**Product**
A sealed AC servo motor that drives one axis of a packaging machine, machine tool or robot.

**Who needs it**
Machine builders who order a few dozen at a time. They design around standard faces, already own drives and cables, and want motors that can be repaired.

**Ratings**
- 3 N m continuous, 9 N m peak, up to 4,000 rpm
- Drive with a 320 V DC bus, giving up to 230 V
- Shaft load 445 N sideways, 25 mm in front of the mounting face, with 222 N pushing inward
- Bearing life 12,000 h at full speed and full shaft load
- Cogging under 0.1 N m
- Nothing to hold with the power off

**Fits to**
- IEC 60072 face FF100: 80 j6 pilot, four 7 mm holes on a 100 mm circle, bolted from the motor side to a metal frame
- Shaft end 14 k6 x 30 with a 5 x 5 x 20 key
- Bayonet plugs to MIL-DTL-26482, shell size 14: 5-way power, 19-way signals
- Drives that read resolvers or encoders, need the position within a turn at power-up, and have an overheating trip input

**Limits**
- 230 mm long behind the mounting face
- 100 mm wide
- 75 mm above the shaft centre, dust caps on
- 6 kg

**Environment**
- Up to 40 °C, washed down: IP65 with plugs mated
- May sit on an oil-filled gearbox

**Service**
- A damaged connector can be changed without touching the winding

**Business**
- 1,000 a year
- Works cost under €320; new tooling under €60,000 in all
- We are a specialist motor works with machining, press, winding, bonding, painting and test shops. Regional suppliers cast, forge, extrude, mould, grind, plate and cut sheet.

The designer's answer:

**What 3 N m costs in length and heat**

Torque comes from shear at the air gap. The mounting bolts sit at a 50 mm radius and enter from behind the flange, so they cap the body, and I settle on a stator 76 mm outside with a 43 mm bore. With a 76 mm stack the mean shear is 3 / (2 × π/4 × 0.043² × 0.076) = 13.6 kPa continuous, and three times that at peak. A 38 mm stack would save length but need 27 kPa, too much without forced cooling. A fan would add length and collect dirt in a washed-down machine. I take the long stack.

The rotor has six poles, so 4,000 rpm means 200 Hz, which 0.5 mm electrical steel M400-50A handles. The stator has 18 slots and nine coils, each spanning three slots. Coils round single teeth would have shorter end turns, but a nine-slot, six-pole winding links only 0.866 of the flux. I spend the length instead.

Each coil has 36 turns of two 0.65 mm wires. I estimate 0.6 N m per ampere hot, so 5 A continuous and 15 A peak. The continuous density is 5 / 0.664 = 7.5 A/mm². With about 60 cm³ of copper, the copper loss is (7.5 × 10⁶)² × 2.5 × 10⁻⁸ × 60 × 10⁻⁶ = 84 W. The four sides offer about 0.065 m²; at 10 W/m²K and 70 K rise they shed 46 W. The rest must leave through the flange, together with the iron loss at 200 Hz, which is still to be worked out, so the rating depends on the metal frame behind it.

The bus sets the number of turns. At 9 N m and 4,000 rpm each hot phase generates 0.6 × 419 / 3 = 84 V. Its resistance of 84 / (3 × 5²) = 1.12 Ω takes 15 × 1.12 = 17 V more, and an estimated 3 mH takes 15 × 2π × 200 × 0.003 = 57 V at right angles to both. That makes √(101² + 57²) = 116 V, or 201 V between phases, and the bus gives 320 / √2 = 226 V. With 42 turns of 0.6 mm wire it would be 201 × 42 / 36 = 235 V, and peak torque would fall off near top speed. The price is current: 42 turns would peak at 12.9 A, where these take 15 A from the drive and through the power pins.

**Bolts, screws and a stator in one square**

A round body that clears the bolt heads and their key by an 8 mm radius could be only about 84 mm across. That leaves 4 mm of wall round the stator and nowhere for assembly screws. An 83 mm square with relieved corners leaves lands beside each relief, and the screws go there. The flange's four M5 screws stand 13° from the mounting holes, with heads sunk in the mounting face. The price is a thin land: 1.1 mm of metal between the M5 thread and the relief.

The tooling limit settles the process. Die-casting moulds for a flange and two housings would use up the budget before the lamination die is paid for. Both housings are therefore sawn from extrusion and bored, and the flange is milled and turned from plate. All are aluminium: about 1.5 kg of it, which in steel would weigh some 2.9 kg more and break the mass limit. The stack is shrunk 0.1 mm into the housing with retaining compound, because the hot aluminium loses about 0.06 mm of that grip.

To save length, the front bearing sits in a 46 mm boss that reaches inside the front end turns with 2.5 mm to spare all round. A terminal box 40 mm high would reach 81.5 mm above the shaft. Receptacles on low pads reach 66.1 mm with their caps.

**A smooth rotor on two unequal bearings**

The core is one piece with the C45 shaft. Twelve neodymium arcs, 3 mm thick, are glued on in two rows. Cogging repeats every 20°, so I turn one row by 10° against the other and the main ripple cancels. Skewed slots would do the same but make the coils harder to draw in. The stagger costs 1 − cos 15° = 3.4% of the flux. A moulded cage between the rows sets pitch and stagger, so nobody measures angles at the bench.

At 4,000 rpm a 14 g magnet pulls outward with 0.014 × 0.019 × 419² = 47 N, or 0.08 MPa on its glue. The 0.4 mm glass wrap is there to hold a cracked magnet. It leaves a 0.6 mm running gap.

The bearings' middles are 136 mm apart. The side load puts 445 × 175 / 136 = 573 N on the front one and 128 N on the rear. A 6202, at about 7.8 kN, would last (7,800 / 573)³ / 0.24 = 10,500 h. A 6203, at about 9.5 kN, gives 19,000 h, so it goes in front and a 6201 behind. The front bearing is fixed both ways, with a bevelled circlip that takes up end play. The rear one floats: a 60 K rise opens 136 × 12 × 10⁻⁶ × 60 = 0.1 mm between aluminium and steel. A wave washer follows it at 90 N, losing about 5 N. It also takes some of the inward push off the front bearing. Even at an estimated low of 65 N it leaves 222 − 65 = 157 N there, so the equivalent load is 0.56 × 573 + 1.9 × 157 = 619 N and the life 15,000 h.

Before notches are counted, shaft bending is worst at the step from 14 to 17 mm: 445 × 30 / 269 = 50 MPa, or 100 MPa if the sharp corner doubles it. Peak torque adds 9,000 / 539 = 17 MPa of shear. The circlip groove sees 445 × 33 / 417 = 35 MPa, which its notch can raise fourfold to 140 MPa. C45 bears some 250 MPa in rotating bending, so both sections hold.

**Position, leads and water**

An encoder reads finer, but its electronics would sit right behind a hot winding. A frameless resolver has none and is rated for 155 °C. Its stator sits in the bearing cap under three clamps, so it can be turned to electrical zero. A 2 mm key clocks its rotor to the magnets.

Three phase leads and the earth lead run round the space behind the end turns, with slack to lift the receptacle out. A moulded guard keeps them off the rotor. The thermal switches' leads pass through a sleeved hole in the bearing wall and join the resolver's in a clip that holds them all off the shaft nut. Both receptacles have removable crimp pins. Three switches in series, one per phase, open at 140 °C, 15 K under class F, and trip the drive.

O-rings seal the flange, both ends of the rear housing and the receptacles; gaskets seal the pads. Outside screws end in blind holes, so water cannot follow them in. The shaft seal's lip faces outward, toward the gearbox oil.

**Putting it together**

The wound, varnished stator slides into the housing at 150 °C. The rear housing goes on with its guard and earth lead. The rotor, already carrying the flange and both bearings, enters from the front on a fixture that resists the magnets. Spacer, washer, cap and resolver follow from the open rear, then receptacles, cover and seal. The resolver can be reached by taking off the cover, and the rear bearing by then taking off the resolver, spacer and cap. The front bearing is bonded in, so changing it means drawing the rotor and heating the flange.

**Against the brief**

- Continuous torque: to be tested on a frame plate, because of the heat path. Operation at 40 °C belongs to the same test.
- Peak torque: to be tested. The peak of 15 A is past the power pins' 13 A. That is a continuous rating, and the motor's continuous current is 5 A, so the pins' heating in short peaks must be tested too.
- 4,000 rpm on a 320 V bus: to be tested. I estimate 165 V at that speed cold and unloaded, and 201 V hot at 9 N m, against 226 V. The second figure rests on the estimated 3 mH.
- Cogging: to be tested.
- Shaft load: met, at most 140 MPa in bending with notches counted, against a fatigue strength of some 250 MPa. The inward push reaches the front bearing through the shaft circlip, whose groove wall of about 21 mm² sees at most 222 / 21 = 11 MPa.
- Bearing life: met on rating at 15,000 h with the inward push, against 12,000 h; grease life when hot is to be tested. A pull outward would add to the washer's force and shorten it.
- Length 208.5 of 230 mm, width 89 of 100 mm, height 66.1 of 75 mm: met.
- Mass: about 5 kg by estimate, of 6 kg allowed, met.
- Mounting face and shaft end: nominal sizes met, fits missed by microns. The toleranced pilot may fall to −0.009 mm and the shaft to 0, where j6 ends at −0.007 and k6 at +0.001. Both bands must be tightened before release.
- Plugs: met, with 14-5 and 14-19 receptacles.
- Position at power-up and overheating trip: met, with coarser position than an encoder gives.
- No holding with power off: met; there is no brake.
- IP65 and gearbox oil: to be tested.
- Connector change: met, by removable pins and slack leads.
- 1,000 a year: not shown. The processes suit that number, and only the laminations, at 152,000, need a fast press, but the hours in the winding and machining shops have yet to be added up.
- Works cost and tooling: not costed. Extruded housings, plate and bar parts, and bought bearings, resolver and receptacles save tooling, but the machining and the dearer bought parts weigh on the works cost, so both sums must be done before release.

design.py (build123d, millimetres) builds the pieces and their assembly, and ends with product, the parts list, where each made piece names the folder of its shop programs. Its other words: bodies: what moves as one, the first standing still; joins: how the copies of a body hold; joints: a tree, each at 0 in the pose drawn; flexible: thin and springy; cables: drawn only; order: each copy with the way it comes from, and how far; show: about six seconds of the product at work; stands: false if it is held, hung or bolted down; mounted: what a wall, door or bench holds; part_of: the larger machine; in_place: wound, tied or threaded where it sits; yearly: how many are made in a year; spec: the ratings, loads, sizes and flows of such a product; drives: what moves each axis; tolerances: datums, sizes and fits that matter, by piece. Part 1 of 2:

FILE: design.py
"""Brushless AC servo motor, 89 mm frame, two stacks, with resolver: 3 N m, 4000 rpm, 230 V.

Pieces on the motor's axis have z toward the rear and y up. A station is a distance behind the mounting face.
"""

import math

from build123d import *


# Threads: pitch, tap drill and clearance hole
PITCH = {2.5: 0.45, 3: 0.5, 4: 0.7, 5: 0.8, 8: 1.25}
TAP_DRILL = {2.5: 2.05, 3: 2.5, 4: 3.3, 5: 4.2}
CLEARANCE = {2.5: 2.9, 3: 3.4, 4: 4.5, 5: 5.5}
RUN_OUT, SHORT_RUN_OUT = 4, 1.6  # pitches that a blind hole is drilled past its thread; short where the wall is thin
LEAD_IN = 0.5
EDGE_BREAK = 0.3

FLANGE_W, FLANGE_T, FLANGE_R = 89, 11.5, 7
PILOT_D, PILOT_H = 80, 3
BOLT_CIRCLE, BOLT_HOLE, BOLT_ANGLE = 100, 7, 45
FRONT_SCREW_CIRCLE, FRONT_SCREW_ANGLE, FRONT_SCREW_L = 89, 58, 16
FRONT_CBORE_D, FRONT_CBORE_DEPTH = 9.5, 6.5  # for M5 heads; they graze the pilot
BOSS_D, BOSS_END = 46, 26  # 2.5 clear of the end turns
AXIS_HEIGHT = FLANGE_W / 2

# Section of the housings
BODY_W, FLAT_W, RELIEF_R, BODY_EDGE_R = 83, 54.4, 8, 0.8
GROOVE_OFFSETS, GROOVE_R = (15.2, 20.3), 0.5
HOUSING_L, REAR_L = 138, 56
COVER_T = 3.04  # 0.12 inch sheet
SEAM = FLANGE_T + HOUSING_L
COVER_AT = SEAM + REAR_L

# Spigots, O-rings and the screws of the rear end
LEAD_ROOM_D = 74  # bored, 1.5 clear of the taped end turns
SPIGOT_SEAT_D, SPIGOT_SEAT_DEPTH, SPIGOT_L, SPIGOT_PLAY = 77, 6, 5.5, 0.05
SPIGOT_D = SPIGOT_SEAT_D - SPIGOT_PLAY
SEAT_LEAD_L, SEAT_LEAD_H = 1, 0.4  # ramp for the O-ring
CORD, RING_GROOVE_DEPTH, RING_GROOVE_W, RING_GROOVE_AT = 1.5, 1.15, 2, 1.7
RING_GROOVE_D = SPIGOT_SEAT_D - 2 * RING_GROOVE_DEPTH
SPIGOT_RING_BORE, COVER_RING_BORE, SOCKET_RING_BORE, FACE_GROOVE_W = 74, 68, 24, 2.2
LAND_CIRCLE, REAR_SCREW_ANGLE, LAND_ANGLE = 85, 58.5, 31.5  # the lands beside each corner relief
REAR_SCREW_L, REAR_SCREW_GRIP, REAR_CBORE_D = 40, 31, 7.5
FRONT_THREAD_DEPTH, REAR_THREAD_DEPTH = 12.5, 11
PIN_D, PIN_L, PIN_SEAT, PIN_DEPTH, PIN_HOLE, PIN_HOLE_DEPTH = 3, 10, 2.98, 6, 3.2, 5
COVER_SCREW_L, COVER_THREAD_DEPTH, COUNTERSINK_D, SUNK_HEAD_D = 10, 8, 6.8, 6.72  # head to ISO 10642

# Stator
STATOR_D, SHRINK, STATOR_BORE = 76, 0.1, 43
LAMINATION_T, LAMINATIONS, STACK_AT = 0.5, 152, 35.5
STACK_L = LAMINATIONS * LAMINATION_T
STACK_END = STACK_AT + STACK_L
SLOTS, POLES, TOOTH_W, SLOT_OPENING = 18, 6, 3.6, 2.2
SLOT_FROM, SLOT_CENTRE, SHOULDER_R = 22.6, 29.5, 0.25
STACKING_NOTCH_R, STACKING_NOTCH_ANGLE = 1, 40
SLOT_PITCH = 360 / SLOTS
FIRST_SLOT = -SLOT_PITCH / 2
SLOT_R = SLOT_CENTRE * math.sin(math.radians(SLOT_PITCH / 2)) - TOOTH_W / 2  # of its round floor
LINER_T, CUFF, LINER_FROM = 0.25, 2.5, SLOT_FROM + SHOULDER_R
WEDGE_T, WEDGE_H, WEDGE_R = 0.35, 3.3, 0.7  # a U whose legs lie 3 up inside the liner's
COILS, COIL_SPAN = SLOTS // 2, 360 / POLES
LEG_OUT, BAND_AT, BAND_H, BAND_W, BAND_R = 2.7, 4.5, 11, 3.5, 1.2  # end turns as the forming die leaves them, from the stack's face
BAND_OUTER, BAND_INNER, BAND_OVERRUN, BAND_FOOT_L = 33.35, 27.25, 2, 7
WINDING_END = STACK_END + BAND_AT + BAND_H
PAPER_T, PAPER_OVERRUN = 0.2, 1.8  # between the end turns of unlike phases
LACING_W, LACING_T, LACING_ALONG = 1.5, 0.2, 20  # ties each end turn this far from its outer end
TAPE_T, TAPE_FOLD = 0.4, 2.5  # round the end turns and over their crest: 3.9 or more from bare wire to the housing
SWITCH_D, SWITCH_H, SWITCH_ALONG, SWITCH_AT, SWITCH_BED = 7, 4, 21.5, 5, 0.2  # on the inside of an end turn, bedded in varnish
SWITCH_COILS = (3, 4, 5)  # one of each phase, next to the star point

# Shaft end to IEC 60072, key to DIN 6885
SHAFT_D, SHAFT_L, SHAFT_CHAMFER = 14, 30, 0.8
KEY_W, KEY_L, KEY_SETBACK, KEYWAY_DEPTH = 5, 20, 3, 3
KEY_FIT = 0.02  # P9, a tight seat
KEYWAY_W = KEY_W - KEY_FIT
KEY_ANGLE = 250

# Rotor
CORE_D, COLLAR_D, COLLAR_L = 35, 37, 2
FRONT_SHOULDER_D, REAR_SHOULDER_D = 22, 17
MAGNET_T, MAGNET_ARC, MAGNET_ROWS, GLUE_LINE, WRAP_T = 3, 50, 2, 0.03, 0.4
MAGNET_L = STACK_L / MAGNET_ROWS
MAGNET_GAP = COIL_SPAN - MAGNET_ARC
STAGGER = SLOT_PITCH / MAGNET_ROWS  # cancels the cogging
CAGE_T, CAGE_TOOTH_H, CAGE_TOOTH_ARC, CAGE_PLAY = 1.5, 2, MAGNET_GAP - 0.5, 0.2  # between the rows; its teeth set pitch and stagger
CAGE_SUNK = 0.7  # its rim lies this far under the wrap, which leaves room for the mark of its gate
CORE_GROOVE_W, CORE_GROOVE_DEPTH = 2.5, 1  # in line with both keyways; it clocks the cage
CORE_MIDDLE, CORE_L = STACK_AT + STACK_L / 2, STACK_L + CAGE_T
CORE_AT, CORE_END = CORE_MIDDLE - CORE_L / 2, CORE_MIDDLE + CORE_L / 2
JOURNAL_FIT, UNDERCUT_W, UNDERCUT_DEPTH = 0.01, 1.5, 0.25  # k5 seats

# Seal and bearings
SEAL_OD, SEAL_W = 26, 7
SEAL_STOP_D, SEAL_STOP_END, RING_RELIEF_D = 22, 5.5, 33  # the seal stops on a shoulder 2 wide
FRONT_BEARING = FRONT_BORE, FRONT_OD, FRONT_W, FRONT_LAND, FRONT_BALL = 17, 40, 12, 24.4, 6.7  # 6203
REAR_BEARING = REAR_BORE, REAR_OD, REAR_W, REAR_LAND, REAR_BALL = 12, 32, 10, 18.4, 6  # 6201
FRONT_SEAT_D = FRONT_OD - 0.01  # K6, which leaves the bearing its clearance when cold
CREEP_GROOVE_D = 34.5  # an O-ring keeps the floating ring from turning in its seat
FRONT_JOURNAL_AT, FRONT_BEARING_AT, REAR_BEARING_AT = 5, 8, 145
BORE_CLIP_GROOVE, BORE_CLIP_D, BORE_CLIP_T = 43, 42.2, 1.75  # bevelled: it wedges three quarters into its groove and leaves no end play
BORE_CLIP_BEVEL, BORE_CLIP_BEVEL_D, BORE_CLIP_TAKE_UP = 15, 39.4, 0.2
BORE_CLIP_LUG, BORE_CLIP_B, BORE_CLIP_HOLE, BORE_CLIP_GAP = 5.8, 3.9, 2.5, 7
SHAFT_CLIP_GROOVE, SHAFT_CLIP_SLOT, SHAFT_CLIP_T = 16.2, 1.1, 1  # groove to DIN 471 17
SHAFT_CLIP_B, SHAFT_CLIP_GAP = 1.75, 2.5  # without lugs, so that it passes the seal's shoulder
WAVE_OD, WAVE_ID, WAVE_T, WAVE_H = 31.6, 24.8, 0.4, 2.1  # 3.8 high when free, so that it follows the bearings' play and the warm housing
FRONT_BEARING_END, REAR_BEARING_END = FRONT_BEARING_AT + FRONT_W, REAR_BEARING_AT + REAR_W
FRONT_BEARING_MIDDLE, REAR_BEARING_MIDDLE = FRONT_BEARING_AT + FRONT_W / 2, REAR_BEARING_AT + REAR_W / 2

# Rear housing inside, bearing cap and resolver
WALL_END, CAVITY_D = 160, 64
WALL_AT = SEAM - SPIGOT_L
WIRE_HOLE_D, WIRE_HOLE_R, WIRE_HOLE_ANGLE = 4.5, 28.8, 150
SLEEVE_BORE, SLEEVE_OUT = 3, 2  # lines that hole and stands out at both ends
GUARD_D, GUARD_WALL, GUARD_DRAFT = 44, 2, 0.7  # at its mouth; it shuts the leads off from the rotor
GUARD_L = WALL_AT - STACK_END - CUFF - 0.5
GUARD_FOOT_R = GUARD_D / 2 + GUARD_L * math.tan(math.radians(GUARD_DRAFT))
GUARD_EAR_W, GUARD_EAR_T, GUARD_SCREW_CIRCLE, GUARD_ANGLE, GUARD_SCREW_L, GUARD_THREAD_DEPTH = 10, 2.5, 54, 60, 12, 10
EARTH_R, EARTH_SCREW_L, EARTH_THREAD_DEPTH = 29, 8, 8.5
LUG_W, LUG_T, LUG_L, LUG_HOLE, LUG_TUBE, LUG_BORE, LUG_BARREL = 8, 0.8, 16, 4.3, 3.2, 1.6, 5  # DIN 46234 4-1
CAP_D, CAP_T, CAP_BORE, CAP_FLOOR = 52, 9, 26, 2.5
CENTRING_PLAY = 0.02  # of the cap in the bearing bore, and of the resolver in the cap and on the shaft
CAP_SPIGOT_L = WALL_END - REAR_BEARING_END - WAVE_H
CAP_SCREW_CIRCLE, CAP_SCREW_ANGLE, CLAMP_ANGLE, CAP_SCREW_L, CLAMP_SCREW_L, WALL_THREAD_L = 44, 30, 90, 16, 12, 8
RESOLVER_D, RESOLVER_L, RESOLVER_ROTOR_D, RESOLVER_BORE, RESOLVER_GAP = 36, 16, 20, 10, 0.3
RESOLVER_GROOVE_D, RESOLVER_GROOVE_AT, RESOLVER_GROOVE_W, RESOLVER_LEAD_R = 33, 8.5, 2, 14.5
RESOLVER_AT = WALL_END + CAP_FLOOR
RESOLVER_END = RESOLVER_AT + RESOLVER_L
RESOLVER_SEAT_D, CAP_SPIGOT_D = RESOLVER_BORE - CENTRING_PLAY, REAR_OD - CENTRING_PLAY
TAIL_KEY_W, TAIL_KEY_L, TAIL_KEYWAY_DEPTH, HUB_KEYWAY_DEPTH = 2, 8, 1.2, 1  # DIN 6885
TAIL_KEY_AT = RESOLVER_AT + RESOLVER_L / 2
CLAMP_D, CLAMP_LIP_D, CLAMP_LIP_T = 7, 10.5, 1.8
CLAMP_H = CAP_FLOOR + RESOLVER_GROOVE_AT - CAP_T - 0.25  # the heel stands clear, so the lip bites
CLIP_W, CLIP_T, CLIP_BORE, CLIP_REACH, CLIP_SCREW = 6, 0.8, 3.5, 6.4, 1  # holds the signal leads off the shaft nut, under the second cap screw
SPACER_D, SPACER_L = 16, RESOLVER_AT - REAR_BEARING_END
SLIP_PLAY, STEP_SHORT = 0.03, 1  # shaft steps end short of what the nut clamps
TAIL_THREAD, TAIL_END, TAIL_RELIEF_D, TAIL_RELIEF_W = 8, 191, 6.2, 2.5
CENTRE_HOLE_D = 3
NUT_AF, NUT_H, NUT_COLLAR_D, NUT_COLLAR_END = 13, 6.8, 12.2, 9.2  # self-locking, since the shaft reverses
WASHERS = {3: (3.2, 7, 0.5), 8: (8.4, 16, 1.6)}  # ISO 7089: bore, outside, thickness

# Pads and receptacles: MIL-DTL-26482, shell size 14, box mounting, crimp contacts
POWER_AT, FEEDBACK_AT = 130, 182.5
POWER_PAD_W, POWER_PAD_H, POWER_PAD_R, POWER_PAD_SLOPE, POWER_PAD_EDGE_R = 37, 6, 3, 8, 1
FEEDBACK_PAD_W, FEEDBACK_PAD_H, FEEDBACK_PAD_R = 34, 5.5, 1.5
LEAD_OPENING, GASKET_T, GASKET_GAP, GASKET_ROOM = 21, 0.8, 0.65, 0.4
SOCKET_W, SOCKET_T, SOCKET_R, SOCKET_SCREW_PITCH, SOCKET_HOLE = 29, 1.6, 3, 23, 3.05
SOCKET_SCREW_L, POWER_THREAD_DEPTH, FEEDBACK_THREAD_DEPTH = 12, 4.5, 7  # blind, so that no water follows the screws
BARREL_D, BARREL_BORE, BARREL_TOP, BACK_D, BACK_L = 22.2, 19.5, 12.9, 20, 5
BAYONET_D, BAYONET_AT, BAYONET_REACH = 2, 8.5, 11.8
INSERT_D, INSERT_TOP, PIN_TIP, CRIMP_END = 17.5, 4, 11, -9
BEAD_H, BEAD_L = 0.5, 2  # beads that hold the insert in the shell and the contacts in the insert
POWER_PIN_D, SIGNAL_PIN_D = 1.6, 1  # contacts of size 16 (13 A) and size 20 (7.5 A)
DUST_CAP_D, DUST_CAP_H, DUST_CAP_RIM_D, DUST_CAP_RIM_T = 25, 17, 28.6, 1.2
DUST_CAP_MOUTH, DUST_CAP_GRIP_D, DUST_CAP_GRIP_AT = 23.8, BARREL_D - 0.08, 8.5
LOCK_WASHERS = {2.5: (2.6, 5.1, 0.6), 3: (3.1, 6.2, 0.8), 4: (4.1, 7, 1.2)}  # bore, outside, thickness
TOP = AXIS_HEIGHT + BODY_W / 2

# Labels
LABEL_SIDE, LABEL_R, LABEL_AT, LABEL_DROP, FILM_T = 21, 1, 29, 1, 0.1
PLATE_W, PLATE_H = 50, 32

ON_FLOOR = (Align.CENTER, Align.CENTER, Align.MIN)


def polar(radius, angle):
    return radius * math.cos(math.radians(angle)), radius * math.sin(math.radians(angle))


def circle_of(diameter, count, first):
    return [polar(diameter / 2, first + k * 360 / count) for k in range(count)]


BOLTS = circle_of(BOLT_CIRCLE, 4, BOLT_ANGLE)
FRONT_SCREWS = circle_of(FRONT_SCREW_CIRCLE, 4, FRONT_SCREW_ANGLE)
REAR_SCREWS = circle_of(LAND_CIRCLE, 4, REAR_SCREW_ANGLE)
COVER_SCREWS = circle_of(LAND_CIRCLE, 4, LAND_ANGLE)
CAP_SCREWS = circle_of(CAP_SCREW_CIRCLE, 3, CAP_SCREW_ANGLE)
CLAMP_SCREWS = circle_of(CAP_SCREW_CIRCLE, 3, CLAMP_ANGLE)
GUARD_SCREWS = circle_of(GUARD_SCREW_CIRCLE, 3, GUARD_ANGLE)
FRONT_PIN, REAR_PIN = circle_of(LAND_CIRCLE, 2, LAND_ANGLE)
STACKING_NOTCH = polar(STATOR_D / 2, STACKING_NOTCH_ANGLE)
WIRE_HOLE = polar(WIRE_HOLE_R, WIRE_HOLE_ANGLE)
SOCKET_SCREWS = circle_of(SOCKET_SCREW_PITCH * math.sqrt(2), 4, 45)
POWER_PINS = circle_of(9.4, 5, -18)  # A, B, C, D and a spare
SIGNAL_PINS = circle_of(12.8, 12, 15) + circle_of(6.6, 6, 0) + [(0, 0)]
BAND_PATH = Edge.make_three_point_arc(polar(BAND_OUTER, -BAND_OVERRUN), polar((BAND_OUTER + BAND_INNER) / 2, COIL_SPAN / 2), polar(BAND_INNER, COIL_SPAN + BAND_OVERRUN))


def ring_edges(part, diameter, z):
    """The circular edges of that diameter about the piece's axis, at that height."""
    return part.edges().filter_by(GeomType.CIRCLE).filter_by(lambda e: abs(2 * e.radius - diameter) < 1e-4 and (e.arc_center - Vector(0, 0, z)).length < 1e-4)


def steps_profile(steps):
    """Half section of a turned piece, from its (diameter, from, to) steps."""
    with BuildSketch(Plane.XZ) as profile:
        for diameter, start, end in steps:
            with Locations((0, start)):
                Rectangle(diameter / 2, end - start, align=Align.MIN)
    return profile.sketch


def ring_profile(inner, outer, start, end):
    """Half section of a ring, or of a groove."""
    with BuildSketch(Plane.XZ) as profile:
        with Locations((inner / 2, start)):
            Rectangle((outer - inner) / 2, end - start, align=Align.MIN)
    return profile.sketch


def face_groove(bore, face):
    """Half section of the groove for an O-ring in a face that looks along +z."""
    return ring_profile(bore + CORD - FACE_GROOVE_W, bore + CORD + FACE_GROOVE_W, face - RING_GROOVE_DEPTH, face)


def tapped_holes(thread, depth, run_out=RUN_OUT):
    """Blind tapped holes at the current locations."""
    Hole(thread / 2, depth)
    Hole(TAP_DRILL[thread] / 2, depth + run_out * PITCH[thread])


def body_section(grooved=False):
    """The square section, its corners relieved for the mounting bolts and their key."""
    with BuildSketch() as section:
        Rectangle(BODY_W, BODY_W)
        with GridLocations(FLAT_W + BODY_W, FLAT_W + BODY_W, 2, 2):
            RectangleRounded(BODY_W, BODY_W, RELIEF_R, mode=Mode.SUBTRACT)
        fillet(section.vertices().filter_by(lambda v: max(abs(v.X), abs(v.Y)) > BODY_W / 2 - 0.01), BODY_EDGE_R)
        if grooved:
            with PolarLocations(BODY_W / 2, 4):
                with Locations(*[(0, side * offset) for offset in GROOVE_OFFSETS for side in (-1, 1)]):
                    Circle(GROOVE_R, mode=Mode.SUBTRACT)
    return section.sketch


def top_face(z):
    """The top of a housing, at z along it."""
    return Plane((0, BODY_W / 2, z), x_dir=(1, 0, 0), z_dir=(0, 1, 0))


def front_face(z):
    """A face that looks forward; its x and y are the piece's y and x."""
    return Plane((0, 0, z), x_dir=(0, 1, 0), z_dir=(0, 0, -1))


def on_front(z, spots):
    return [front_face(z) * Pos(y, x) for x, y in spots]


def clip_thickness(diameter):
    """Of the bevelled circlip, at a diameter on its bevel."""
    return BORE_CLIP_T - (diameter - BORE_CLIP_BEVEL_D) / 2 * math.tan(math.radians(BORE_CLIP_BEVEL))


def clip_profile(inner, outer, front):
    """Half section of the bevelled circlip or of its groove, from the bearing's face at z = 0."""
    with BuildSketch(Plane.XZ) as profile:
        corners = [(inner / 2, front), (outer / 2, front), (outer / 2, clip_thickness(outer)), (BORE_CLIP_BEVEL_D / 2, BORE_CLIP_T), (inner / 2, BORE_CLIP_T)]
        Polygon(*corners, align=None)
    return profile.sketch


def make_front_flange():
    spigot_end, groove_at = FLANGE_T + SPIGOT_L, FLANGE_T + RING_GROOVE_AT
    with BuildPart() as flange:
        with BuildSketch():
            RectangleRounded(FLANGE_W, FLANGE_W, FLANGE_R)
        extrude(amount=FLANGE_T)
        revolve(steps_profile([(PILOT_D, -PILOT_H, 0), (SPIGOT_D, FLANGE_T, spigot_end), (BOSS_D, spigot_end, BOSS_END)]), Axis.Z)
        revolve(ring_profile(RING_GROOVE_D, SPIGOT_SEAT_D, groove_at, groove_at + RING_GROOVE_W), Axis.Z, mode=Mode.SUBTRACT)
        bores = [
            (SEAL_OD, -PILOT_H, SEAL_W - PILOT_H),
            (SEAL_STOP_D, SEAL_W - PILOT_H, SEAL_STOP_END),
            (RING_RELIEF_D, SEAL_STOP_END, FRONT_BEARING_AT),  # the shoulder touches the outer ring only
            (FRONT_SEAT_D, FRONT_BEARING_AT, BOSS_END),
        ]
        revolve(steps_profile(bores), Axis.Z, mode=Mode.SUBTRACT)
        revolve(Pos(0, 0, FRONT_BEARING_END) * clip_profile(RING_RELIEF_D, BORE_CLIP_GROOVE, -BORE_CLIP_TAKE_UP), Axis.Z, mode=Mode.SUBTRACT)
        chamfer(ring_edges(flange, SPIGOT_D, spigot_end) + ring_edges(flange, BOSS_D, BOSS_END) + ring_edges(flange, FRONT_SEAT_D, BOSS_END), LEAD_IN)
        chamfer(ring_edges(flange, PILOT_D, -PILOT_H) + ring_edges(flange, SEAL_OD, -PILOT_H), EDGE_BREAK)
        with Locations(*on_front(0, BOLTS)):
            Hole(BOLT_HOLE / 2)
        with Locations(*on_front(0, FRONT_SCREWS)):
            CounterBoreHole(CLEARANCE[5] / 2, FRONT_CBORE_D / 2, FRONT_CBORE_DEPTH)
        with Locations((*FRONT_PIN, FLANGE_T)):
            Hole(PIN_HOLE / 2, PIN_HOLE_DEPTH)
    return flange.part


def make_stator_housing():
    shoulder = STACK_END - FLANGE_T
    with BuildPart() as housing:
        extrude(body_section(grooved=True), HOUSING_L)
        bores = [
            (SPIGOT_SEAT_D, 0, SPIGOT_SEAT_DEPTH),
            (STATOR_D, SPIGOT_SEAT_DEPTH, shoulder),
            (LEAD_ROOM_D, shoulder, HOUSING_L - SPIGOT_SEAT_DEPTH),
            (SPIGOT_SEAT_D, HOUSING_L - SPIGOT_SEAT_DEPTH, HOUSING_L),
        ]
        revolve(steps_profile(bores), Axis.Z, mode=Mode.SUBTRACT)
        chamfer(ring_edges(housing, LEAD_ROOM_D, shoulder), LEAD_IN)  # lead-in for the end turns
        for end in (front_face(0), Plane.XY.offset(HOUSING_L)):
            with Locations(end.offset(-SEAT_LEAD_L)):
                Cone(SPIGOT_SEAT_D / 2, SPIGOT_SEAT_D / 2 + SEAT_LEAD_H, SEAT_LEAD_L, align=ON_FLOOR, mode=Mode.SUBTRACT)
        with Locations(front_face(SPIGOT_SEAT_DEPTH + SEAT_LEAD_L)):  # lead-in for the stator
            Cone(STATOR_D / 2, SPIGOT_SEAT_D / 2, SEAT_LEAD_L, align=ON_FLOOR, mode=Mode.SUBTRACT)
        with Locations(*on_front(0, FRONT_SCREWS)):
            tapped_holes(5, FRONT_THREAD_DEPTH)
        with Locations(*[Pos(x, y, HOUSING_L) for x, y in REAR_SCREWS]):
            tapped_holes(4, REAR_THREAD_DEPTH)
        with Locations(*on_front(0, [FRONT_PIN]), Pos(*REAR_PIN, HOUSING_L)):
            Hole(PIN_SEAT / 2, PIN_DEPTH)
        with Locations(top_face(POWER_AT - FLANGE_T)):
            Hole(LEAD_OPENING / 2, BODY_W / 4)
            with Locations(*SOCKET_SCREWS):
                tapped_holes(2.5, POWER_THREAD_DEPTH, SHORT_RUN_OUT)
    return housing.part


def make_rear_housing():
    wall_end, creep_groove = WALL_END - SEAM, REAR_BEARING_MIDDLE - SEAM - RING_GROOVE_W / 2
    with BuildPart() as housing:
        extrude(body_section(), REAR_L)
        revolve(steps_profile([(SPIGOT_D, -SPIGOT_L, 0)]), Axis.Z)
        revolve(ring_profile(RING_GROOVE_D, SPIGOT_SEAT_D, -RING_GROOVE_AT - RING_GROOVE_W, -RING_GROOVE_AT), Axis.Z, mode=Mode.SUBTRACT)
        revolve(steps_profile([(REAR_OD, -SPIGOT_L, wall_end), (CAVITY_D, wall_end, REAR_L)]), Axis.Z, mode=Mode.SUBTRACT)
        chamfer(ring_edges(housing, SPIGOT_D, -SPIGOT_L) + ring_edges(housing, REAR_OD, -SPIGOT_L), LEAD_IN)
        chamfer(ring_edges(housing, CAVITY_D, REAR_L) + ring_edges(housing, REAR_OD, wall_end), EDGE_BREAK)
        revolve(steps_profile([(CREEP_GROOVE_D, creep_groove, creep_groove + RING_GROOVE_W)]), Axis.Z, mode=Mode.SUBTRACT)
        revolve(face_groove(COVER_RING_BORE, REAR_L), Axis.Z, mode=Mode.SUBTRACT)
        with Locations(Plane.XY.offset(REAR_L)):
            with Locations(*REAR_SCREWS):
                CounterBoreHole(CLEARANCE[4] / 2, REAR_CBORE_D / 2, REAR_L - REAR_SCREW_GRIP)
            with Locations(*COVER_SCREWS):
                tapped_holes(3, COVER_THREAD_DEPTH)
        with Locations(*on_front(0, [REAR_PIN])):
            Hole(PIN_HOLE / 2, PIN_HOLE_DEPTH)
        with Locations(*on_front(-SPIGOT_L, CAP_SCREWS)):  # M3, tapped from the front through a relief
            CounterBoreHole(3 / 2, CLEARANCE[3] / 2, WALL_END - WALL_AT - WALL_THREAD_L)
        with Locations(*on_front(-SPIGOT_L, [WIRE_HOLE])):
            Hole(WIRE_HOLE_D / 2)
        with Locations(*on_front(-SPIGOT_L, [(EARTH_R, 0)])):
            tapped_holes(4, EARTH_THREAD_DEPTH)
        with Locations(*on_front(-SPIGOT_L, GUARD_SCREWS)):
            tapped_holes(3, GUARD_THREAD_DEPTH)
        with Locations(top_face(FEEDBACK_AT - SEAM)):
            Hole(LEAD_OPENING / 2, BODY_W / 4)
            with Locations(*SOCKET_SCREWS):
                tapped_holes(2.5, FEEDBACK_THREAD_DEPTH)
    return housing.part


def make_rear_cover():
    with BuildPart() as cover:
        extrude(body_section(), COVER_T)
        with Locations(*[(x, y, COVER_T) for x, y in COVER_SCREWS]):
            CounterSinkHole(CLEARANCE[3] / 2, COUNTERSINK_D / 2, counter_sink_angle=90)
    return cover.part


def gasket_pocket():
    with BuildSketch() as pocket:
        RectangleRounded(SOCKET_W + GASKET_ROOM, SOCKET_W + GASKET_ROOM, SOCKET_R + GASKET_ROOM / 2)
    return pocket.sketch


def make_power_pad():
    with BuildPart() as pad:
        with BuildSketch():
            RectangleRounded(POWER_PAD_W, POWER_PAD_W, POWER_PAD_R)
        extrude(amount=POWER_PAD_H, taper=POWER_PAD_SLOPE)
        fillet(pad.faces().sort_by(Axis.Z)[-1].edges(), POWER_PAD_EDGE_R)
        extrude(gasket_pocket(), GASKET_GAP, mode=Mode.SUBTRACT)
        revolve(face_groove(SOCKET_RING_BORE, POWER_PAD_H), Axis.Z, mode=Mode.SUBTRACT)
        Hole(LEAD_OPENING / 2)
        with Locations(*SOCKET_SCREWS):
            Hole(CLEARANCE[2.5] / 2)
    return pad.part


def make_feedback_pad():
    with BuildPart() as pad:
        with BuildSketch():
            RectangleRounded(FEEDBACK_PAD_W, FEEDBACK_PAD_W, FEEDBACK_PAD_R)
        extrude(amount=FEEDBACK_PAD_H)
        chamfer(pad.faces().sort_by(Axis.Z)[-1].edges(), EDGE_BREAK)
        extrude(gasket_pocket(), GASKET_GAP, mode=Mode.SUBTRACT)
        revolve(face_groove(SOCKET_RING_BORE, FEEDBACK_PAD_H), Axis.Z, mode=Mode.SUBTRACT)
        Hole(LEAD_OPENING / 2)
        with Locations(*SOCKET_SCREWS):
            Hole(CLEARANCE[2.5] / 2)
    return pad.part


def slot_half_width(x, inset=0):
    """Half the width of a slot that lies along x, between teeth with parallel sides."""
    half = math.radians(SLOT_PITCH / 2)
    return x * math.tan(half) - (TOOTH_W / 2 + inset) / math.cos(half)


def slot_section(start, inset=0, start_r=0):
    """A pear-shaped slot from x = start to its round floor, drawn in by inset at its sides and floor."""
    near = slot_half_width(start, inset)
    x, y = polar(SLOT_R - inset, 90 + SLOT_PITCH / 2)
    with BuildSketch() as slot:
        with BuildLine():
            Polyline((SLOT_CENTRE + x, y), (start, near), (start, -near), (SLOT_CENTRE + x, -y))
            ThreePointArc((SLOT_CENTRE + x, -y), (SLOT_CENTRE + SLOT_R - inset, 0), (SLOT_CENTRE + x, y))
        make_face()
        if start_r:
            fillet(slot.vertices().group_by(Axis.X)[0], start_r)
    return slot.sketch


def make_stator_lamination():
    slot = slot_section(SLOT_FROM, start_r=SHOULDER_R)
    with BuildPart() as lamination:
        with BuildSketch():
            Circle((STATOR_D + SHRINK) / 2)
            Circle(STATOR_BORE / 2, mode=Mode.SUBTRACT)
            with PolarLocations(0, SLOTS, FIRST_SLOT):
                add(slot, mode=Mode.SUBTRACT)
            with PolarLocations(SLOT_FROM, SLOTS, FIRST_SLOT):
                Rectangle(2 * SLOT_OPENING, SLOT_OPENING, mode=Mode.SUBTRACT)
            with Locations(STACKING_NOTCH):
                Circle(STACKING_NOTCH_R, mode=Mode.SUBTRACT)
        extrude(amount=LAMINATION_T)
    return lamination.part


def make_slot_liner():
    outside, inside = slot_section(LINER_FROM), slot_section(SLOT_FROM, LINER_T)
    with BuildPart() as liner:
        extrude(outside, STACK_L + 2 * CUFF)
        extrude(inside, STACK_L + 2 * CUFF, mode=Mode.SUBTRACT)
    return liner.part


def wedge_room():
    """The slot as if the wedge lined it all round."""
    return slot_section(SLOT_FROM + WEDGE_T, LINER_T + WEDGE_T, WEDGE_R - WEDGE_T)


def wedge_section():
    """Its back lies on the tooth tips, and its legs lap the liner."""
    outside, inside = slot_section(SLOT_FROM, LINER_T, WEDGE_R), wedge_room()
    with BuildSketch() as section:
        add(outside)
        add(inside, mode=Mode.SUBTRACT)
        split(bisect_by=Plane.YZ.offset(SLOT_FROM + WEDGE_H), keep=Keep.BOTTOM)
    return section.sketch


def make_slot_wedge():
    with BuildPart() as wedge:
        extrude(wedge_section(), STACK_L + 2 * CUFF)
    return wedge.part


def make_coil():
    """The envelope of one lapped coil, about the middle of the stack: its end turns run from the outer side to the inner."""
    in_wedge, in_liner = wedge_room(), slot_section(SLOT_FROM + WEDGE_H + LINER_T, LINER_T)
    side = slot_section(SLOT_FROM + WEDGE_T, LINER_T, LINER_T)
    half, foot = STACK_L / 2, BAND_FOOT_L / 2 / BAND_PATH.length
    with BuildPart() as coil:
        with BuildSketch(Plane.XY.offset(half + BAND_AT)):
            SlotArc(BAND_PATH, BAND_W)
        extrude(amount=BAND_H)
        fillet(coil.faces().sort_by(Axis.Z)[-1].edges(), BAND_R)
        for angle, along in ((0, foot), (COIL_SPAN, 1 - foot)):
            with BuildSketch():
                add(in_wedge, rotation=angle)
                add(in_liner, rotation=angle)
            extrude(amount=half + LEG_OUT)
            with BuildSketch(Plane.XY.offset(half + LEG_OUT)):
                add(side, rotation=angle)
            with BuildSketch(Plane(BAND_PATH @ along + Vector(0, 0, half + BAND_AT - EDGE_BREAK), x_dir=BAND_PATH % along, z_dir=(0, 0, 1))) as root:
                RectangleRounded(BAND_FOOT_L, BAND_W - 2 * EDGE_BREAK, BAND_R)
            loft(ruled=True)
            extrude(root.sketch, EDGE_BREAK)
        mirror(about=Plane.XY)
    return coil.part


def band_section(along):
    """The plane across a coil's rear end turn, so far from its outer end: x outward, y up from its underside."""
    spot = BAND_PATH @ (along / BAND_PATH.length)
    out = (spot - BAND_PATH.arc_center).normalized()
    return Plane(spot + Vector(0, 0, STACK_L / 2 + BAND_AT), x_dir=out, z_dir=out.cross(Vector(0, 0, 1)))


def make_phase_paper(front=False):
    """Folded round the outside of an end turn, where the next phase laps it: over half its crest, and under it between its feet."""
    start, axis, per_mm = BAND_FOOT_L + EDGE_BREAK, Axis(BAND_PATH.arc_center, (0, 0, 1)), math.degrees(1 / BAND_PATH.radius)
    corner = (Align.MIN, Align.MIN)
    with BuildPart() as paper:
        with BuildSketch(band_section(start)) as wall:
            Rectangle(BAND_W / 2, BAND_H, align=corner)
            fillet(wall.vertices().group_by(Axis.X)[-1].sort_by(Axis.Y)[-1], BAND_R)
            band = wall.sketch_local
            offset(amount=PAPER_T)
            add(band, mode=Mode.SUBTRACT)
            Rectangle(BAND_W, 2 * BAND_H, align=corner, mode=Mode.INTERSECT)
        revolve(axis=axis, revolution_arc=(BAND_PATH.length + PAPER_OVERRUN - start) * per_mm)
        with BuildSketch(band_section(start)):
            with Locations((-BAND_W / 2, -PAPER_T)):
                Rectangle(BAND_W + PAPER_T, PAPER_T, align=corner)
        revolve(axis=axis, revolution_arc=(BAND_PATH.length - 2 * start) * per_mm)
        if front:
            mirror(about=Plane.XY, mode=Mode.REPLACE)
    return paper.part


def make_lacing(front=False):
    """A tie round each end turn, and the cord that runs on from one to the next; at the rear, three ties take in a thermal switch."""
    plane, inner, outer, top = band_section(LACING_ALONG), -BAND_W / 2, BAND_W / 2 + PAPER_T, BAND_H + PAPER_T
    bundle = [(inner, -PAPER_T), (outer, -PAPER_T), (outer, top), (inner, top)]
    switch = [(inner - SWITCH_BED - SWITCH_H, SWITCH_AT + side * SWITCH_D / 2) for side in (1, -1)]
    ring, crest = 2 * math.hypot(plane.origin.X, plane.origin.Y), plane.origin.Z + top
    with BuildPart() as lacing:
        revolve(ring_profile(ring - LACING_W, ring + LACING_W, crest, crest + LACING_T), Axis.Z)
        for k in range(COILS):
            corners = bundle + switch if k in SWITCH_COILS and not front else bundle
            with BuildSketch(Plane(Rot(0, 0, k * 360 / COILS) * plane.location)):
                Polygon(*corners, align=None)
                offset(amount=LACING_T)
                Polygon(*corners, align=None, mode=Mode.SUBTRACT)
            extrude(amount=LACING_W / 2, both=True)
        if front:
            mirror(about=Plane.XY, mode=Mode.REPLACE)
    return lacing.part


def make_end_turn_tape():
    """From the stack's face at z = 0; its far edge is folded in over the crest."""
    inner, crest = 2 * BAND_OUTER + BAND_W, BAND_AT + BAND_H + PAPER_T
    with BuildPart() as tape:
        revolve(ring_profile(inner, inner + 2 * TAPE_T, CUFF, crest), Axis.Z)
        revolve(ring_profile(inner - 2 * TAPE_FOLD, inner + 2 * TAPE_T, crest, crest + TAPE_T), Axis.Z)
        fillet(ring_edges(tape, inner + 2 * TAPE_T, crest + TAPE_T), TAPE_T)
    return tape.part


def make_lead_guard():
    """It stands on the bearing wall and reaches into the end turns, up to the cuffs of the slots."""
    with BuildPart() as guard:
        with BuildSketch() as foot:
            Circle(GUARD_FOOT_R + GUARD_WALL)
            with PolarLocations(GUARD_SCREW_CIRCLE / 4, 3):
                SlotCenterToCenter(GUARD_SCREW_CIRCLE / 2, GUARD_EAR_W)
            fillet(foot.vertices().filter_by(lambda v: abs(math.hypot(v.X, v.Y) - GUARD_FOOT_R - GUARD_WALL) < 1e-4), GUARD_WALL)
        extrude(amount=GUARD_EAR_T)
        Cone(GUARD_FOOT_R, GUARD_D / 2, GUARD_L, align=ON_FLOOR)
        Cone(GUARD_FOOT_R - GUARD_WALL, GUARD_D / 2 - GUARD_WALL, GUARD_L, align=ON_FLOOR, mode=Mode.SUBTRACT)
        root = 2 * (GUARD_FOOT_R - GUARD_EAR_T * math.tan(math.radians(GUARD_DRAFT)))
        fillet(ring_edges(guard, GUARD_D, GUARD_L) + ring_edges(guard, root, GUARD_EAR_T), GUARD_WALL / 3)
        with PolarLocations(GUARD_SCREW_CIRCLE / 2, 3):
            Hole(CLEARANCE[3] / 2)
    return guard.part


def make_lead_clip():
    """A P-clip, closed under its screw."""
    outer = CLIP_BORE / 2 + CLIP_T
    with BuildPart() as clip:
        with BuildSketch(Plane.XZ):
            with Locations((-CLIP_W / 2, 0)):
                Rectangle(CLIP_W / 2 + CLIP_REACH, CLIP_T, align=Align.MIN)
            with Locations((CLIP_REACH, outer)):
                Circle(outer)
                Circle(CLIP_BORE / 2, mode=Mode.SUBTRACT)
        extrude(amount=CLIP_W / 2, both=True)
        Hole(CLEARANCE[3] / 2)
    return clip.part


def make_lead_sleeve():
    with BuildPart() as sleeve:
        revolve(ring_profile(SLEEVE_BORE, WIRE_HOLE_D, -SLEEVE_OUT, WALL_END - WALL_AT + SLEEVE_OUT), Axis.Z)
    return sleeve.part


def make_thermal_switch():
    with BuildPart() as switch:
        Cylinder(SWITCH_D / 2, SWITCH_H, align=ON_FLOOR)
        fillet(ring_edges(switch, SWITCH_D, SWITCH_H), LEAD_IN)
    return switch.part


SHAFT_STEPS = [
    (SHAFT_D, -SHAFT_L, FRONT_JOURNAL_AT),
    (FRONT_BORE + JOURNAL_FIT, FRONT_JOURNAL_AT, FRONT_BEARING_END),
    (FRONT_SHOULDER_D, FRONT_BEARING_END, CORE_AT - COLLAR_L),
    (COLLAR_D, CORE_AT - COLLAR_L, CORE_AT),
    (CORE_D, CORE_AT, CORE_END),
    (FRONT_SHOULDER_D, CORE_END, WINDING_END),
    (REAR_SHOULDER_D, WINDING_END, REAR_BEARING_AT),
    (REAR_BORE + JOURNAL_FIT, REAR_BEARING_AT, REAR_BEARING_END),
    (REAR_BORE - SLIP_PLAY, REAR_BEARING_END, RESOLVER_AT - STEP_SHORT),
    (RESOLVER_SEAT_D, RESOLVER_AT - STEP_SHORT, RESOLVER_END - STEP_SHORT),
    (TAIL_THREAD, RESOLVER_END - STEP_SHORT, TAIL_END),
]
SHAFT_GROOVES = [  # floor diameter, from, to
    (SHAFT_CLIP_GROOVE, FRONT_BEARING_AT - SHAFT_CLIP_SLOT, FRONT_BEARING_AT),
    (FRONT_BORE - 2 * UNDERCUT_DEPTH, FRONT_BEARING_END - UNDERCUT_W, FRONT_BEARING_END),
    (REAR_BORE - 2 * UNDERCUT_DEPTH, REAR_BEARING_AT, REAR_BEARING_AT + UNDERCUT_W),
    (TAIL_RELIEF_D, RESOLVER_END - STEP_SHORT, RESOLVER_END - STEP_SHORT + TAIL_RELIEF_W),
]
KEYWAYS = [  # on which diameter, middle, length, width, depth; the first two run out at the end of their step
    (SHAFT_D, -SHAFT_L, 2 * (KEY_SETBACK + KEY_L), KEYWAY_W, KEYWAY_DEPTH),
    (CORE_D, CORE_END, CORE_L + 2 * (CAGE_T + CORE_GROOVE_W), CORE_GROOVE_W, CORE_GROOVE_DEPTH),
    (RESOLVER_SEAT_D, TAIL_KEY_AT, TAIL_KEY_L, TAIL_KEY_W - KEY_FIT, TAIL_KEYWAY_DEPTH),
]


def make_rotor_shaft():
    with BuildPart() as shaft:
        revolve(steps_profile(SHAFT_STEPS), Axis.Z)
        chamfer(ring_edges(shaft, SHAFT_D, -SHAFT_L) + ring_edges(shaft, TAIL_THREAD, TAIL_END), SHAFT_CHAMFER)
        for diameter, start, _ in SHAFT_STEPS[1:4]:
            chamfer(ring_edges(shaft, diameter, start), EDGE_BREAK)
        for diameter, _, end in SHAFT_STEPS[4:7] + SHAFT_STEPS[8:10]:
            chamfer(ring_edges(shaft, diameter, end), EDGE_BREAK)
        for floor, start, end in SHAFT_GROOVES:
            revolve(ring_profile(floor, CORE_D, start, end), Axis.Z, mode=Mode.SUBTRACT)
        with Locations((0, 0, TAIL_END - CENTRE_HOLE_D / 2)):
            Cone(0, CENTRE_HOLE_D / 2, CENTRE_HOLE_D / 2, align=ON_FLOOR, mode=Mode.SUBTRACT)
        for diameter, middle, length, width, depth in KEYWAYS:
            with BuildSketch(Plane((diameter / 2, 0, middle), x_dir=(0, 0, 1), z_dir=(1, 0, 0))):
                SlotOverall(length, width)
            extrude(amount=-depth, mode=Mode.SUBTRACT)
    return shaft.part


def make_magnet():
    with BuildPart() as magnet:
        revolve(ring_profile(CORE_D + 2 * GLUE_LINE, CORE_D + 2 * MAGNET_T, 0, MAGNET_L), Axis.Z, MAGNET_ARC)
    return magnet.part


def make_magnet_cage():
    """A ring between the two rows, with a tooth in every gap between magnets, and a lug for the groove in the core."""
    inner, outer, tip = CORE_D + CAGE_PLAY, CORE_D + 2 * (MAGNET_T - CAGE_SUNK), CAGE_T / 2 + CAGE_TOOTH_H
    with BuildPart() as cage:
        revolve(ring_profile(inner, outer, -tip, tip), Axis.Z)
        for first, start, end in ((0, CAGE_T / 2, MAGNET_L), (-STAGGER, -MAGNET_L, -CAGE_T / 2)):
            for k in range(POLES):
                pocket = Rot(0, 0, first + k * COIL_SPAN + CAGE_TOOTH_ARC / 2) * ring_profile(CORE_D, STATOR_BORE, start, end)
                revolve(pocket, Axis.Z, COIL_SPAN - CAGE_TOOTH_ARC, mode=Mode.SUBTRACT)
        with Locations((CORE_D / 2 - CORE_GROOVE_DEPTH + CAGE_PLAY, 0, -CAGE_T / 2)):
            Box(2 * CORE_GROOVE_DEPTH, CORE_GROOVE_W - CAGE_PLAY, CAGE_T, align=(Align.MIN, Align.CENTER, Align.MIN))
    return cage.part


def make_rotor_wrap():
    with BuildPart() as wrap:
        revolve(ring_profile(CORE_D + 2 * MAGNET_T, CORE_D + 2 * (MAGNET_T + WRAP_T), 0, CORE_L), Axis.Z)
    return wrap.part


def make_bearing_cap():
    with BuildPart() as cap:
        revolve(steps_profile([(CAP_SPIGOT_D, -CAP_SPIGOT_L, 0), (CAP_D, 0, CAP_T)]), Axis.Z)
        revolve(steps_profile([(CAP_BORE, -CAP_SPIGOT_L, CAP_FLOOR), (RESOLVER_D, CAP_FLOOR, CAP_T)]), Axis.Z, mode=Mode.SUBTRACT)
        chamfer(ring_edges(cap, CAP_SPIGOT_D, -CAP_SPIGOT_L) + ring_edges(cap, CAP_D, CAP_T) + ring_edges(cap, RESOLVER_D, CAP_T), EDGE_BREAK)
        with Locations(*CAP_SCREWS):
            Hole(CLEARANCE[3] / 2)
        with Locations(*CLAMP_SCREWS):
            Hole(3 / 2)  # M3
    return cap.part


def make_resolver_spacer():
    with BuildPart() as spacer:
        revolve(ring_profile(REAR_BORE, SPACER_D, 0, SPACER_L), Axis.Z)
        chamfer(spacer.edges().filter_by(GeomType.CIRCLE), EDGE_BREAK)
    return spacer.part


def make_resolver_clamp():
    with BuildPart() as clamp:
        revolve(steps_profile([(CLAMP_D, -CLAMP_H, 0), (CLAMP_LIP_D, 0, CLAMP_LIP_T)]), Axis.Z)
        chamfer(ring_edges(clamp, CLAMP_D, -CLAMP_H), EDGE_BREAK)
        Hole(CLEARANCE[3] / 2)
    return clamp.part


def make_resolver_stator():
    diameter = RESOLVER_D - CENTRING_PLAY
    with BuildPart() as stator:
        revolve(ring_profile(RESOLVER_ROTOR_D + 2 * RESOLVER_GAP, diameter, 0, RESOLVER_L), Axis.Z)
        revolve(ring_profile(RESOLVER_GROOVE_D, RESOLVER_D, RESOLVER_GROOVE_AT, RESOLVER_GROOVE_AT + RESOLVER_GROOVE_W), Axis.Z, mode=Mode.SUBTRACT)
        chamfer(ring_edges(stator, diameter, 0) + ring_edges(stator, diameter, RESOLVER_L), EDGE_BREAK)
    return stator.part


def make_resolver_rotor():
    with BuildPart() as rotor:
        revolve(ring_profile(RESOLVER_BORE, RESOLVER_ROTOR_D, 0, RESOLVER_L), Axis.Z)
        chamfer(rotor.edges().filter_by(GeomType.CIRCLE), EDGE_BREAK)
        Box(RESOLVER_BORE / 2 + HUB_KEYWAY_DEPTH, TAIL_KEY_W + SLIP_PLAY, RESOLVER_L, align=(Align.MIN, Align.CENTER, Align.MIN), mode=Mode.SUBTRACT)
    return rotor.part


def make_inner_ring(bore, outside, width, land, ball):
    """With its raceway."""
    with BuildPart() as ring:
        revolve(ring_profile(bore, land, 0, width), Axis.Z)
        chamfer(ring_edges(ring, bore, 0) + ring_edges(ring, bore, width), EDGE_BREAK)
        with Locations((0, 0, width / 2)):
            Torus((bore + outside) / 4, (ball + SLIP_PLAY) / 2, mode=Mode.SUBTRACT)
    return ring.part


def make_outer_ring(bore, outside, width, land, ball):
    """With its seals, and the ring that the balls sweep."""
    with BuildPart() as ring:
        revolve(ring_profile(land + 2 * SLIP_PLAY, outside, 0, width), Axis.Z)
        chamfer(ring_edges(ring, outside, 0) + ring_edges(ring, outside, width), EDGE_BREAK)
        with Locations((0, 0, width / 2)):
            Torus((bore + outside) / 4, ball / 2)
    return ring.part


def make_shaft_seal():
    """The lip and its garter spring open toward +z, the oil side."""
    r, room = SHAFT_D / 2, (SEAL_OD - SHAFT_D) / 2
    case = [(0.93, 0), (1, 0.1), (1, 0.9), (0.93, 1), (0.76, 1), (0.72, 0.95), (0.72, 0.28)]
    lip = [(0.3, 0.28), (0.25, 0.42), (0.3, 0.56), (0.3, 0.76), (0.36, 0.8), (0.36, 0.88), (0.3, 0.95), (0.23, 0.95), (0, 0.72), (0.205, 0.28), (0.22, 0)]
    with BuildPart() as seal:
        with BuildSketch(Plane.XZ):
            with BuildLine():
                Polyline(*[(r + a * room, b * SEAL_W) for a, b in case], *[(r + a * SEAL_W, b * SEAL_W) for a, b in lip], close=True)
            make_face()
            with Locations((r + 0.34 * SEAL_W, 0.66 * SEAL_W)):
                Circle(0.07 * SEAL_W)
        revolve(axis=Axis.Z)
    return seal.part


def make_bore_circlip():
    outer = BORE_CLIP_D / 2
    reach, across = outer - BORE_CLIP_LUG + BORE_CLIP_HOLE, BORE_CLIP_GAP / 2 + BORE_CLIP_HOLE
    turn = math.asin(across / reach)
    with BuildPart() as ring:
        with BuildSketch() as flat:
            Circle(outer + BORE_CLIP_B)
            with Locations((0, -0.2 * BORE_CLIP_B)):
                Circle(outer - 0.8 * BORE_CLIP_B, mode=Mode.SUBTRACT)
            with Locations(Rot(0, 0, math.degrees(turn)) * Pos(-BORE_CLIP_GAP / 4, -outer)):
                Rectangle(2 * BORE_CLIP_HOLE + BORE_CLIP_GAP / 2, 2 * BORE_CLIP_LUG)
            mirror(about=Plane.YZ)
            Circle(outer, mode=Mode.INTERSECT)
            Rectangle(BORE_CLIP_GAP, 2 * outer, align=(Align.CENTER, Align.MAX), mode=Mode.SUBTRACT)
            fillet(flat.vertices(), 0.2 * BORE_CLIP_B)
            with Locations(*[(side * across, -reach * math.cos(turn)) for side in (-1, 1)]):
                Circle(BORE_CLIP_HOLE / 2, mode=Mode.SUBTRACT)
        extrude(amount=BORE_CLIP_T)
        revolve(clip_profile(FRONT_BORE, BORE_CLIP_GROOVE, -BORE_CLIP_TAKE_UP), Axis.Z, mode=Mode.INTERSECT)
    return ring.part


def make_shaft_circlip():
    with BuildPart() as ring:
        revolve(ring_profile(SHAFT_CLIP_GROOVE, SHAFT_CLIP_GROOVE + 2 * SHAFT_CLIP_B, 0, SHAFT_CLIP_T), Axis.Z)
        Box(SHAFT_CLIP_GAP, SHAFT_CLIP_GROOVE, SHAFT_CLIP_T, align=(Align.CENTER, Align.MAX, Align.MIN), mode=Mode.SUBTRACT)
    return ring.part


def make_wave_washer():
    wave = (WAVE_H - WAVE_T) / 2
    rims = [Edge.make_spline([(*polar(d / 2, a), wave + wave * math.cos(math.radians(3 * a))) for a in range(0, 360, 10)], periodic=True) for d in (WAVE_ID, WAVE_OD)]
    with BuildPart() as washer:
        extrude(Face.make_surface_from_curves(*rims), amount=WAVE_T, dir=(0, 0, 1))
    return washer.part


def make_o_ring(bore):
    with BuildPart() as ring:
        Torus((bore + CORD) / 2, CORD / 2)
    return ring.part


def make_key(width, length):
    """DIN 6885 A, square."""
    with BuildPart() as key:
        with BuildSketch():
            SlotOverall(length, width)
        extrude(amount=width)
        chamfer(key.faces().sort_by(Axis.Z)[0].edges() + key.faces().sort_by(Axis.Z)[-1].edges(), min(EDGE_BREAK, width / 10))
    return key.part


def make_clocking_pin():
    with BuildPart() as pin:
        Cylinder(PIN_D / 2, PIN_L, align=ON_FLOOR)
        chamfer(pin.edges().filter_by(GeomType.CIRCLE), EDGE_BREAK)
    return pin.part

def make_cap_screw(thread, length):
    """ISO 4762."""
    head, key = {2.5: (4.5, 2), 3: (5.5, 2.5), 4: (7, 3), 5: (8.5, 4)}[thread]
    with BuildPart() as screw:
        revolve(steps_profile([(thread, -length, 0), (head, 0, thread)]), Axis.Z)
        chamfer(ring_edges(screw, head, thread) + ring_edges(screw, thread, -length), thread / 10)
        with BuildSketch(Plane.XY.offset(thread)):
            RegularPolygon(key / 2, 6, major_radius=False)
        extrude(amount=-0.55 * thread, mode=Mode.SUBTRACT)
    return screw.part


def make_cover_screw():
    """ISO 10642 M3."""
    sunk, key = (SUNK_HEAD_D - 3) / 2, 2
    with BuildPart() as screw:
        revolve(steps_profile([(3, -COVER_SCREW_L, 0)]), Axis.Z)
        with Locations((0, 0, -sunk)):
            Cone(3 / 2, SUNK_HEAD_D / 2, sunk, align=ON_FLOOR)
        chamfer(ring_edges(screw, 3, -COVER_SCREW_L), EDGE_BREAK)
        with BuildSketch():
            RegularPolygon(key / 2, 6, major_radius=False)
        extrude(amount=-0.7 * sunk, mode=Mode.SUBTRACT)
    return screw.part


def make_lock_washer(thread):
    bore, outside, thickness = LOCK_WASHERS[thread]
    with BuildPart() as washer:
        revolve(ring_profile(bore, outside, 0, thickness), Axis.Z)
        with Locations(Location((outside / 2, 0, thickness / 2), (30, 0, 0))):
            Box(outside - bore + LEAD_IN, 0.2, 4 * thickness, mode=Mode.SUBTRACT)
    return washer.part


def make_washer(thread):
    bore, outside, thickness = WASHERS[thread]
    with BuildPart() as washer:
        revolve(ring_profile(bore, outside, 0, thickness), Axis.Z)
    return washer.part


def make_shaft_nut():
    with BuildPart() as nut:
        with BuildSketch():
            RegularPolygon(NUT_AF / 2, 6, major_radius=False)
        extrude(amount=NUT_H)
        revolve(steps_profile([(NUT_COLLAR_D, NUT_H, NUT_COLLAR_END)]), Axis.Z)
        fillet(ring_edges(nut, NUT_COLLAR_D, NUT_COLLAR_END), 2 * LEAD_IN)
        Hole(TAIL_THREAD / 2)
    return nut.part


def make_earth_terminal():
    end = LUG_L - LUG_W / 2
    with BuildPart() as lug:
        with BuildSketch():
            Circle(LUG_W / 2)
            Rectangle(LUG_W / 2, LUG_W, align=(Align.MIN, Align.CENTER))
            Circle(LUG_HOLE / 2, mode=Mode.SUBTRACT)
        extrude(amount=LUG_T)
        with BuildSketch(Plane.YZ.offset(LUG_W / 2)):
            with Locations((0, LUG_T / 2)):
                Rectangle(LUG_W, LUG_T)
        with BuildSketch(Plane.YZ.offset(end - LUG_BARREL)):
            with Locations((0, LUG_TUBE / 2)):
                Rectangle(LUG_TUBE, LUG_TUBE)
        loft()
        with BuildSketch(Plane.YZ.offset(end - LUG_BARREL)):
            with Locations((0, LUG_TUBE / 2)):
                Circle(LUG_TUBE / 2 - SLIP_PLAY)
                Circle(LUG_BORE / 2, mode=Mode.SUBTRACT)
        extrude(amount=LUG_BARREL)
    return lug.part


def socket_plate():
    """The square flange of a receptacle; the gasket under each pad has the same outline."""
    with BuildSketch() as plate:
        RectangleRounded(SOCKET_W, SOCKET_W, SOCKET_R)
        with Locations(*SOCKET_SCREWS):
            Circle(SOCKET_HOLE / 2, mode=Mode.SUBTRACT)
    return plate.sketch


def make_gasket():
    with BuildPart() as gasket:
        extrude(socket_plate(), GASKET_T)
        Hole(LEAD_OPENING / 2)
    return gasket.part


def bead(diameter):
    return diameter + 2 * BEAD_H, 0, BEAD_L


def make_receptacle_shell():
    with BuildPart() as shell:
        extrude(socket_plate(), SOCKET_T)
        revolve(steps_profile([(BACK_D, -BACK_L, 0), (BARREL_D, SOCKET_T, BARREL_TOP)]), Axis.Z)
        chamfer(ring_edges(shell, BARREL_D, BARREL_TOP), EDGE_BREAK)
        with Locations((0, 0, BAYONET_AT)):
            with PolarLocations(0, 3, 90):
                Cylinder(BAYONET_D / 2, BAYONET_REACH, rotation=(0, 90, 0), align=ON_FLOOR)
        revolve(steps_profile([(INSERT_D, -BACK_L, INSERT_TOP), bead(INSERT_D), (BARREL_BORE, INSERT_TOP, BARREL_TOP)]), Axis.Z, mode=Mode.SUBTRACT)
        with Locations((0, -BARREL_BORE / 2, INSERT_TOP)):  # the keyway that clocks the plug
            Box(3, 1.2, BARREL_TOP, align=ON_FLOOR, mode=Mode.SUBTRACT)
    return shell.part


def make_receptacle_insert(pins, pin_d):
    with BuildPart() as insert:
        revolve(steps_profile([(INSERT_D, -BACK_L, INSERT_TOP), bead(INSERT_D)]), Axis.Z)
        with Locations(*pins):
            Hole(pin_d / 2)
            Cylinder(pin_d / 2 + BEAD_H, BEAD_L, align=ON_FLOOR, mode=Mode.SUBTRACT)
    return insert.part


def make_contact(pin_d):
    """A pin with its crimp barrel below."""
    with BuildPart() as contact:
        revolve(steps_profile([(pin_d + 1, CRIMP_END, -BACK_L), (pin_d, -BACK_L, PIN_TIP), bead(pin_d)]), Axis.Z)
        fillet(ring_edges(contact, pin_d, PIN_TIP), 0.4 * pin_d)
    return contact.part


def make_dust_cap():
    rim_at = DUST_CAP_H - DUST_CAP_RIM_T
    with BuildPart() as cap:
        revolve(steps_profile([(DUST_CAP_D, 0, rim_at), (DUST_CAP_RIM_D, rim_at, DUST_CAP_H)]), Axis.Z)
        fillet(ring_edges(cap, DUST_CAP_D, rim_at), DUST_CAP_RIM_T)
        fillet(ring_edges(cap, DUST_CAP_RIM_D, DUST_CAP_H), LEAD_IN)
        revolve(steps_profile([(DUST_CAP_MOUTH, 0, DUST_CAP_GRIP_AT), (DUST_CAP_GRIP_D, DUST_CAP_GRIP_AT, rim_at)]), Axis.Z, mode=Mode.SUBTRACT)
        chamfer(ring_edges(cap, DUST_CAP_GRIP_D, DUST_CAP_GRIP_AT), LEAD_IN)
    return cap.part


def make_warning_label():
    with BuildPart() as label:
        with BuildSketch() as triangle:
            RegularPolygon(LABEL_SIDE / math.sqrt(3), 3, rotation=90)
            fillet(triangle.vertices(), LABEL_R)
        extrude(amount=FILM_T)
    return label.part


def make_rating_plate():
    with BuildPart() as plate:
        with BuildSketch():
            RectangleRounded(PLATE_W, PLATE_H, 2 * LABEL_R)
        extrude(amount=FILM_T)
    return plate.part


# Places
MOTOR = Plane((0, 0, AXIS_HEIGHT), x_dir=(-1, 0, 0), z_dir=(0, 1, 0)).location
FORWARD = Rot(180, 0, 0)
SOCKETS = [Pos(0, POWER_AT, TOP + POWER_PAD_H), Pos(0, FEEDBACK_AT, TOP + FEEDBACK_PAD_H)]
PADS = [Pos(0, POWER_AT, TOP), Pos(0, FEEDBACK_AT, TOP)]
SLOT_ANGLES = [FIRST_SLOT + k * SLOT_PITCH for k in range(SLOTS)]
COIL_ANGLES = SLOT_ANGLES[::2]
CLAMP_AT = RESOLVER_AT + RESOLVER_GROOVE_AT
CLIP_ANGLE = CAP_SCREW_ANGLE + CLIP_SCREW * 120
CAP_SEATS = [(WALL_END + CAP_T + CLIP_T * (k == CLIP_SCREW), spot) for k, spot in enumerate(CAP_SCREWS)] + [(CLAMP_AT + CLAMP_LIP_T, spot) for spot in CLAMP_SCREWS]
LUG_PLACE = Pos(EARTH_R, 0, WALL_AT) * Rot(0, 0, -90) * FORWARD


def at(station, spot=(0, 0), turn=0):
    return MOTOR * Pos(*spot, station) * Rot(0, 0, turn)


def magnet_places(first):
    """Station and angle of every second magnet round both rows."""
    return [(CORE_AT + row * (MAGNET_L + CAGE_T), KEY_ANGLE + MAGNET_GAP / 2 + (row - 1) * STAGGER + k * COIL_SPAN) for row in range(MAGNET_ROWS) for k in range(first, POLES, 2)]


def on_end_turn(k, along, across, height):
    """A place on the rear end turn of coil k; its x points outward and its y to the rear."""
    return at(CORE_MIDDLE, turn=COIL_ANGLES[k]) * band_section(along).location * Pos(across, height)


def key_place(station, diameter, depth):
    return at(station, turn=KEY_ANGLE) * Pos(diameter / 2 - depth, 0) * Rot(0, 90, 0)


NORTH_PLACES, SOUTH_PLACES = magnet_places(0), magnet_places(1)
SWITCH_PLACES = [on_end_turn(k, SWITCH_ALONG, -BAND_W / 2 - SWITCH_BED, SWITCH_AT) * Rot(0, -90, 0) for k in SWITCH_COILS]
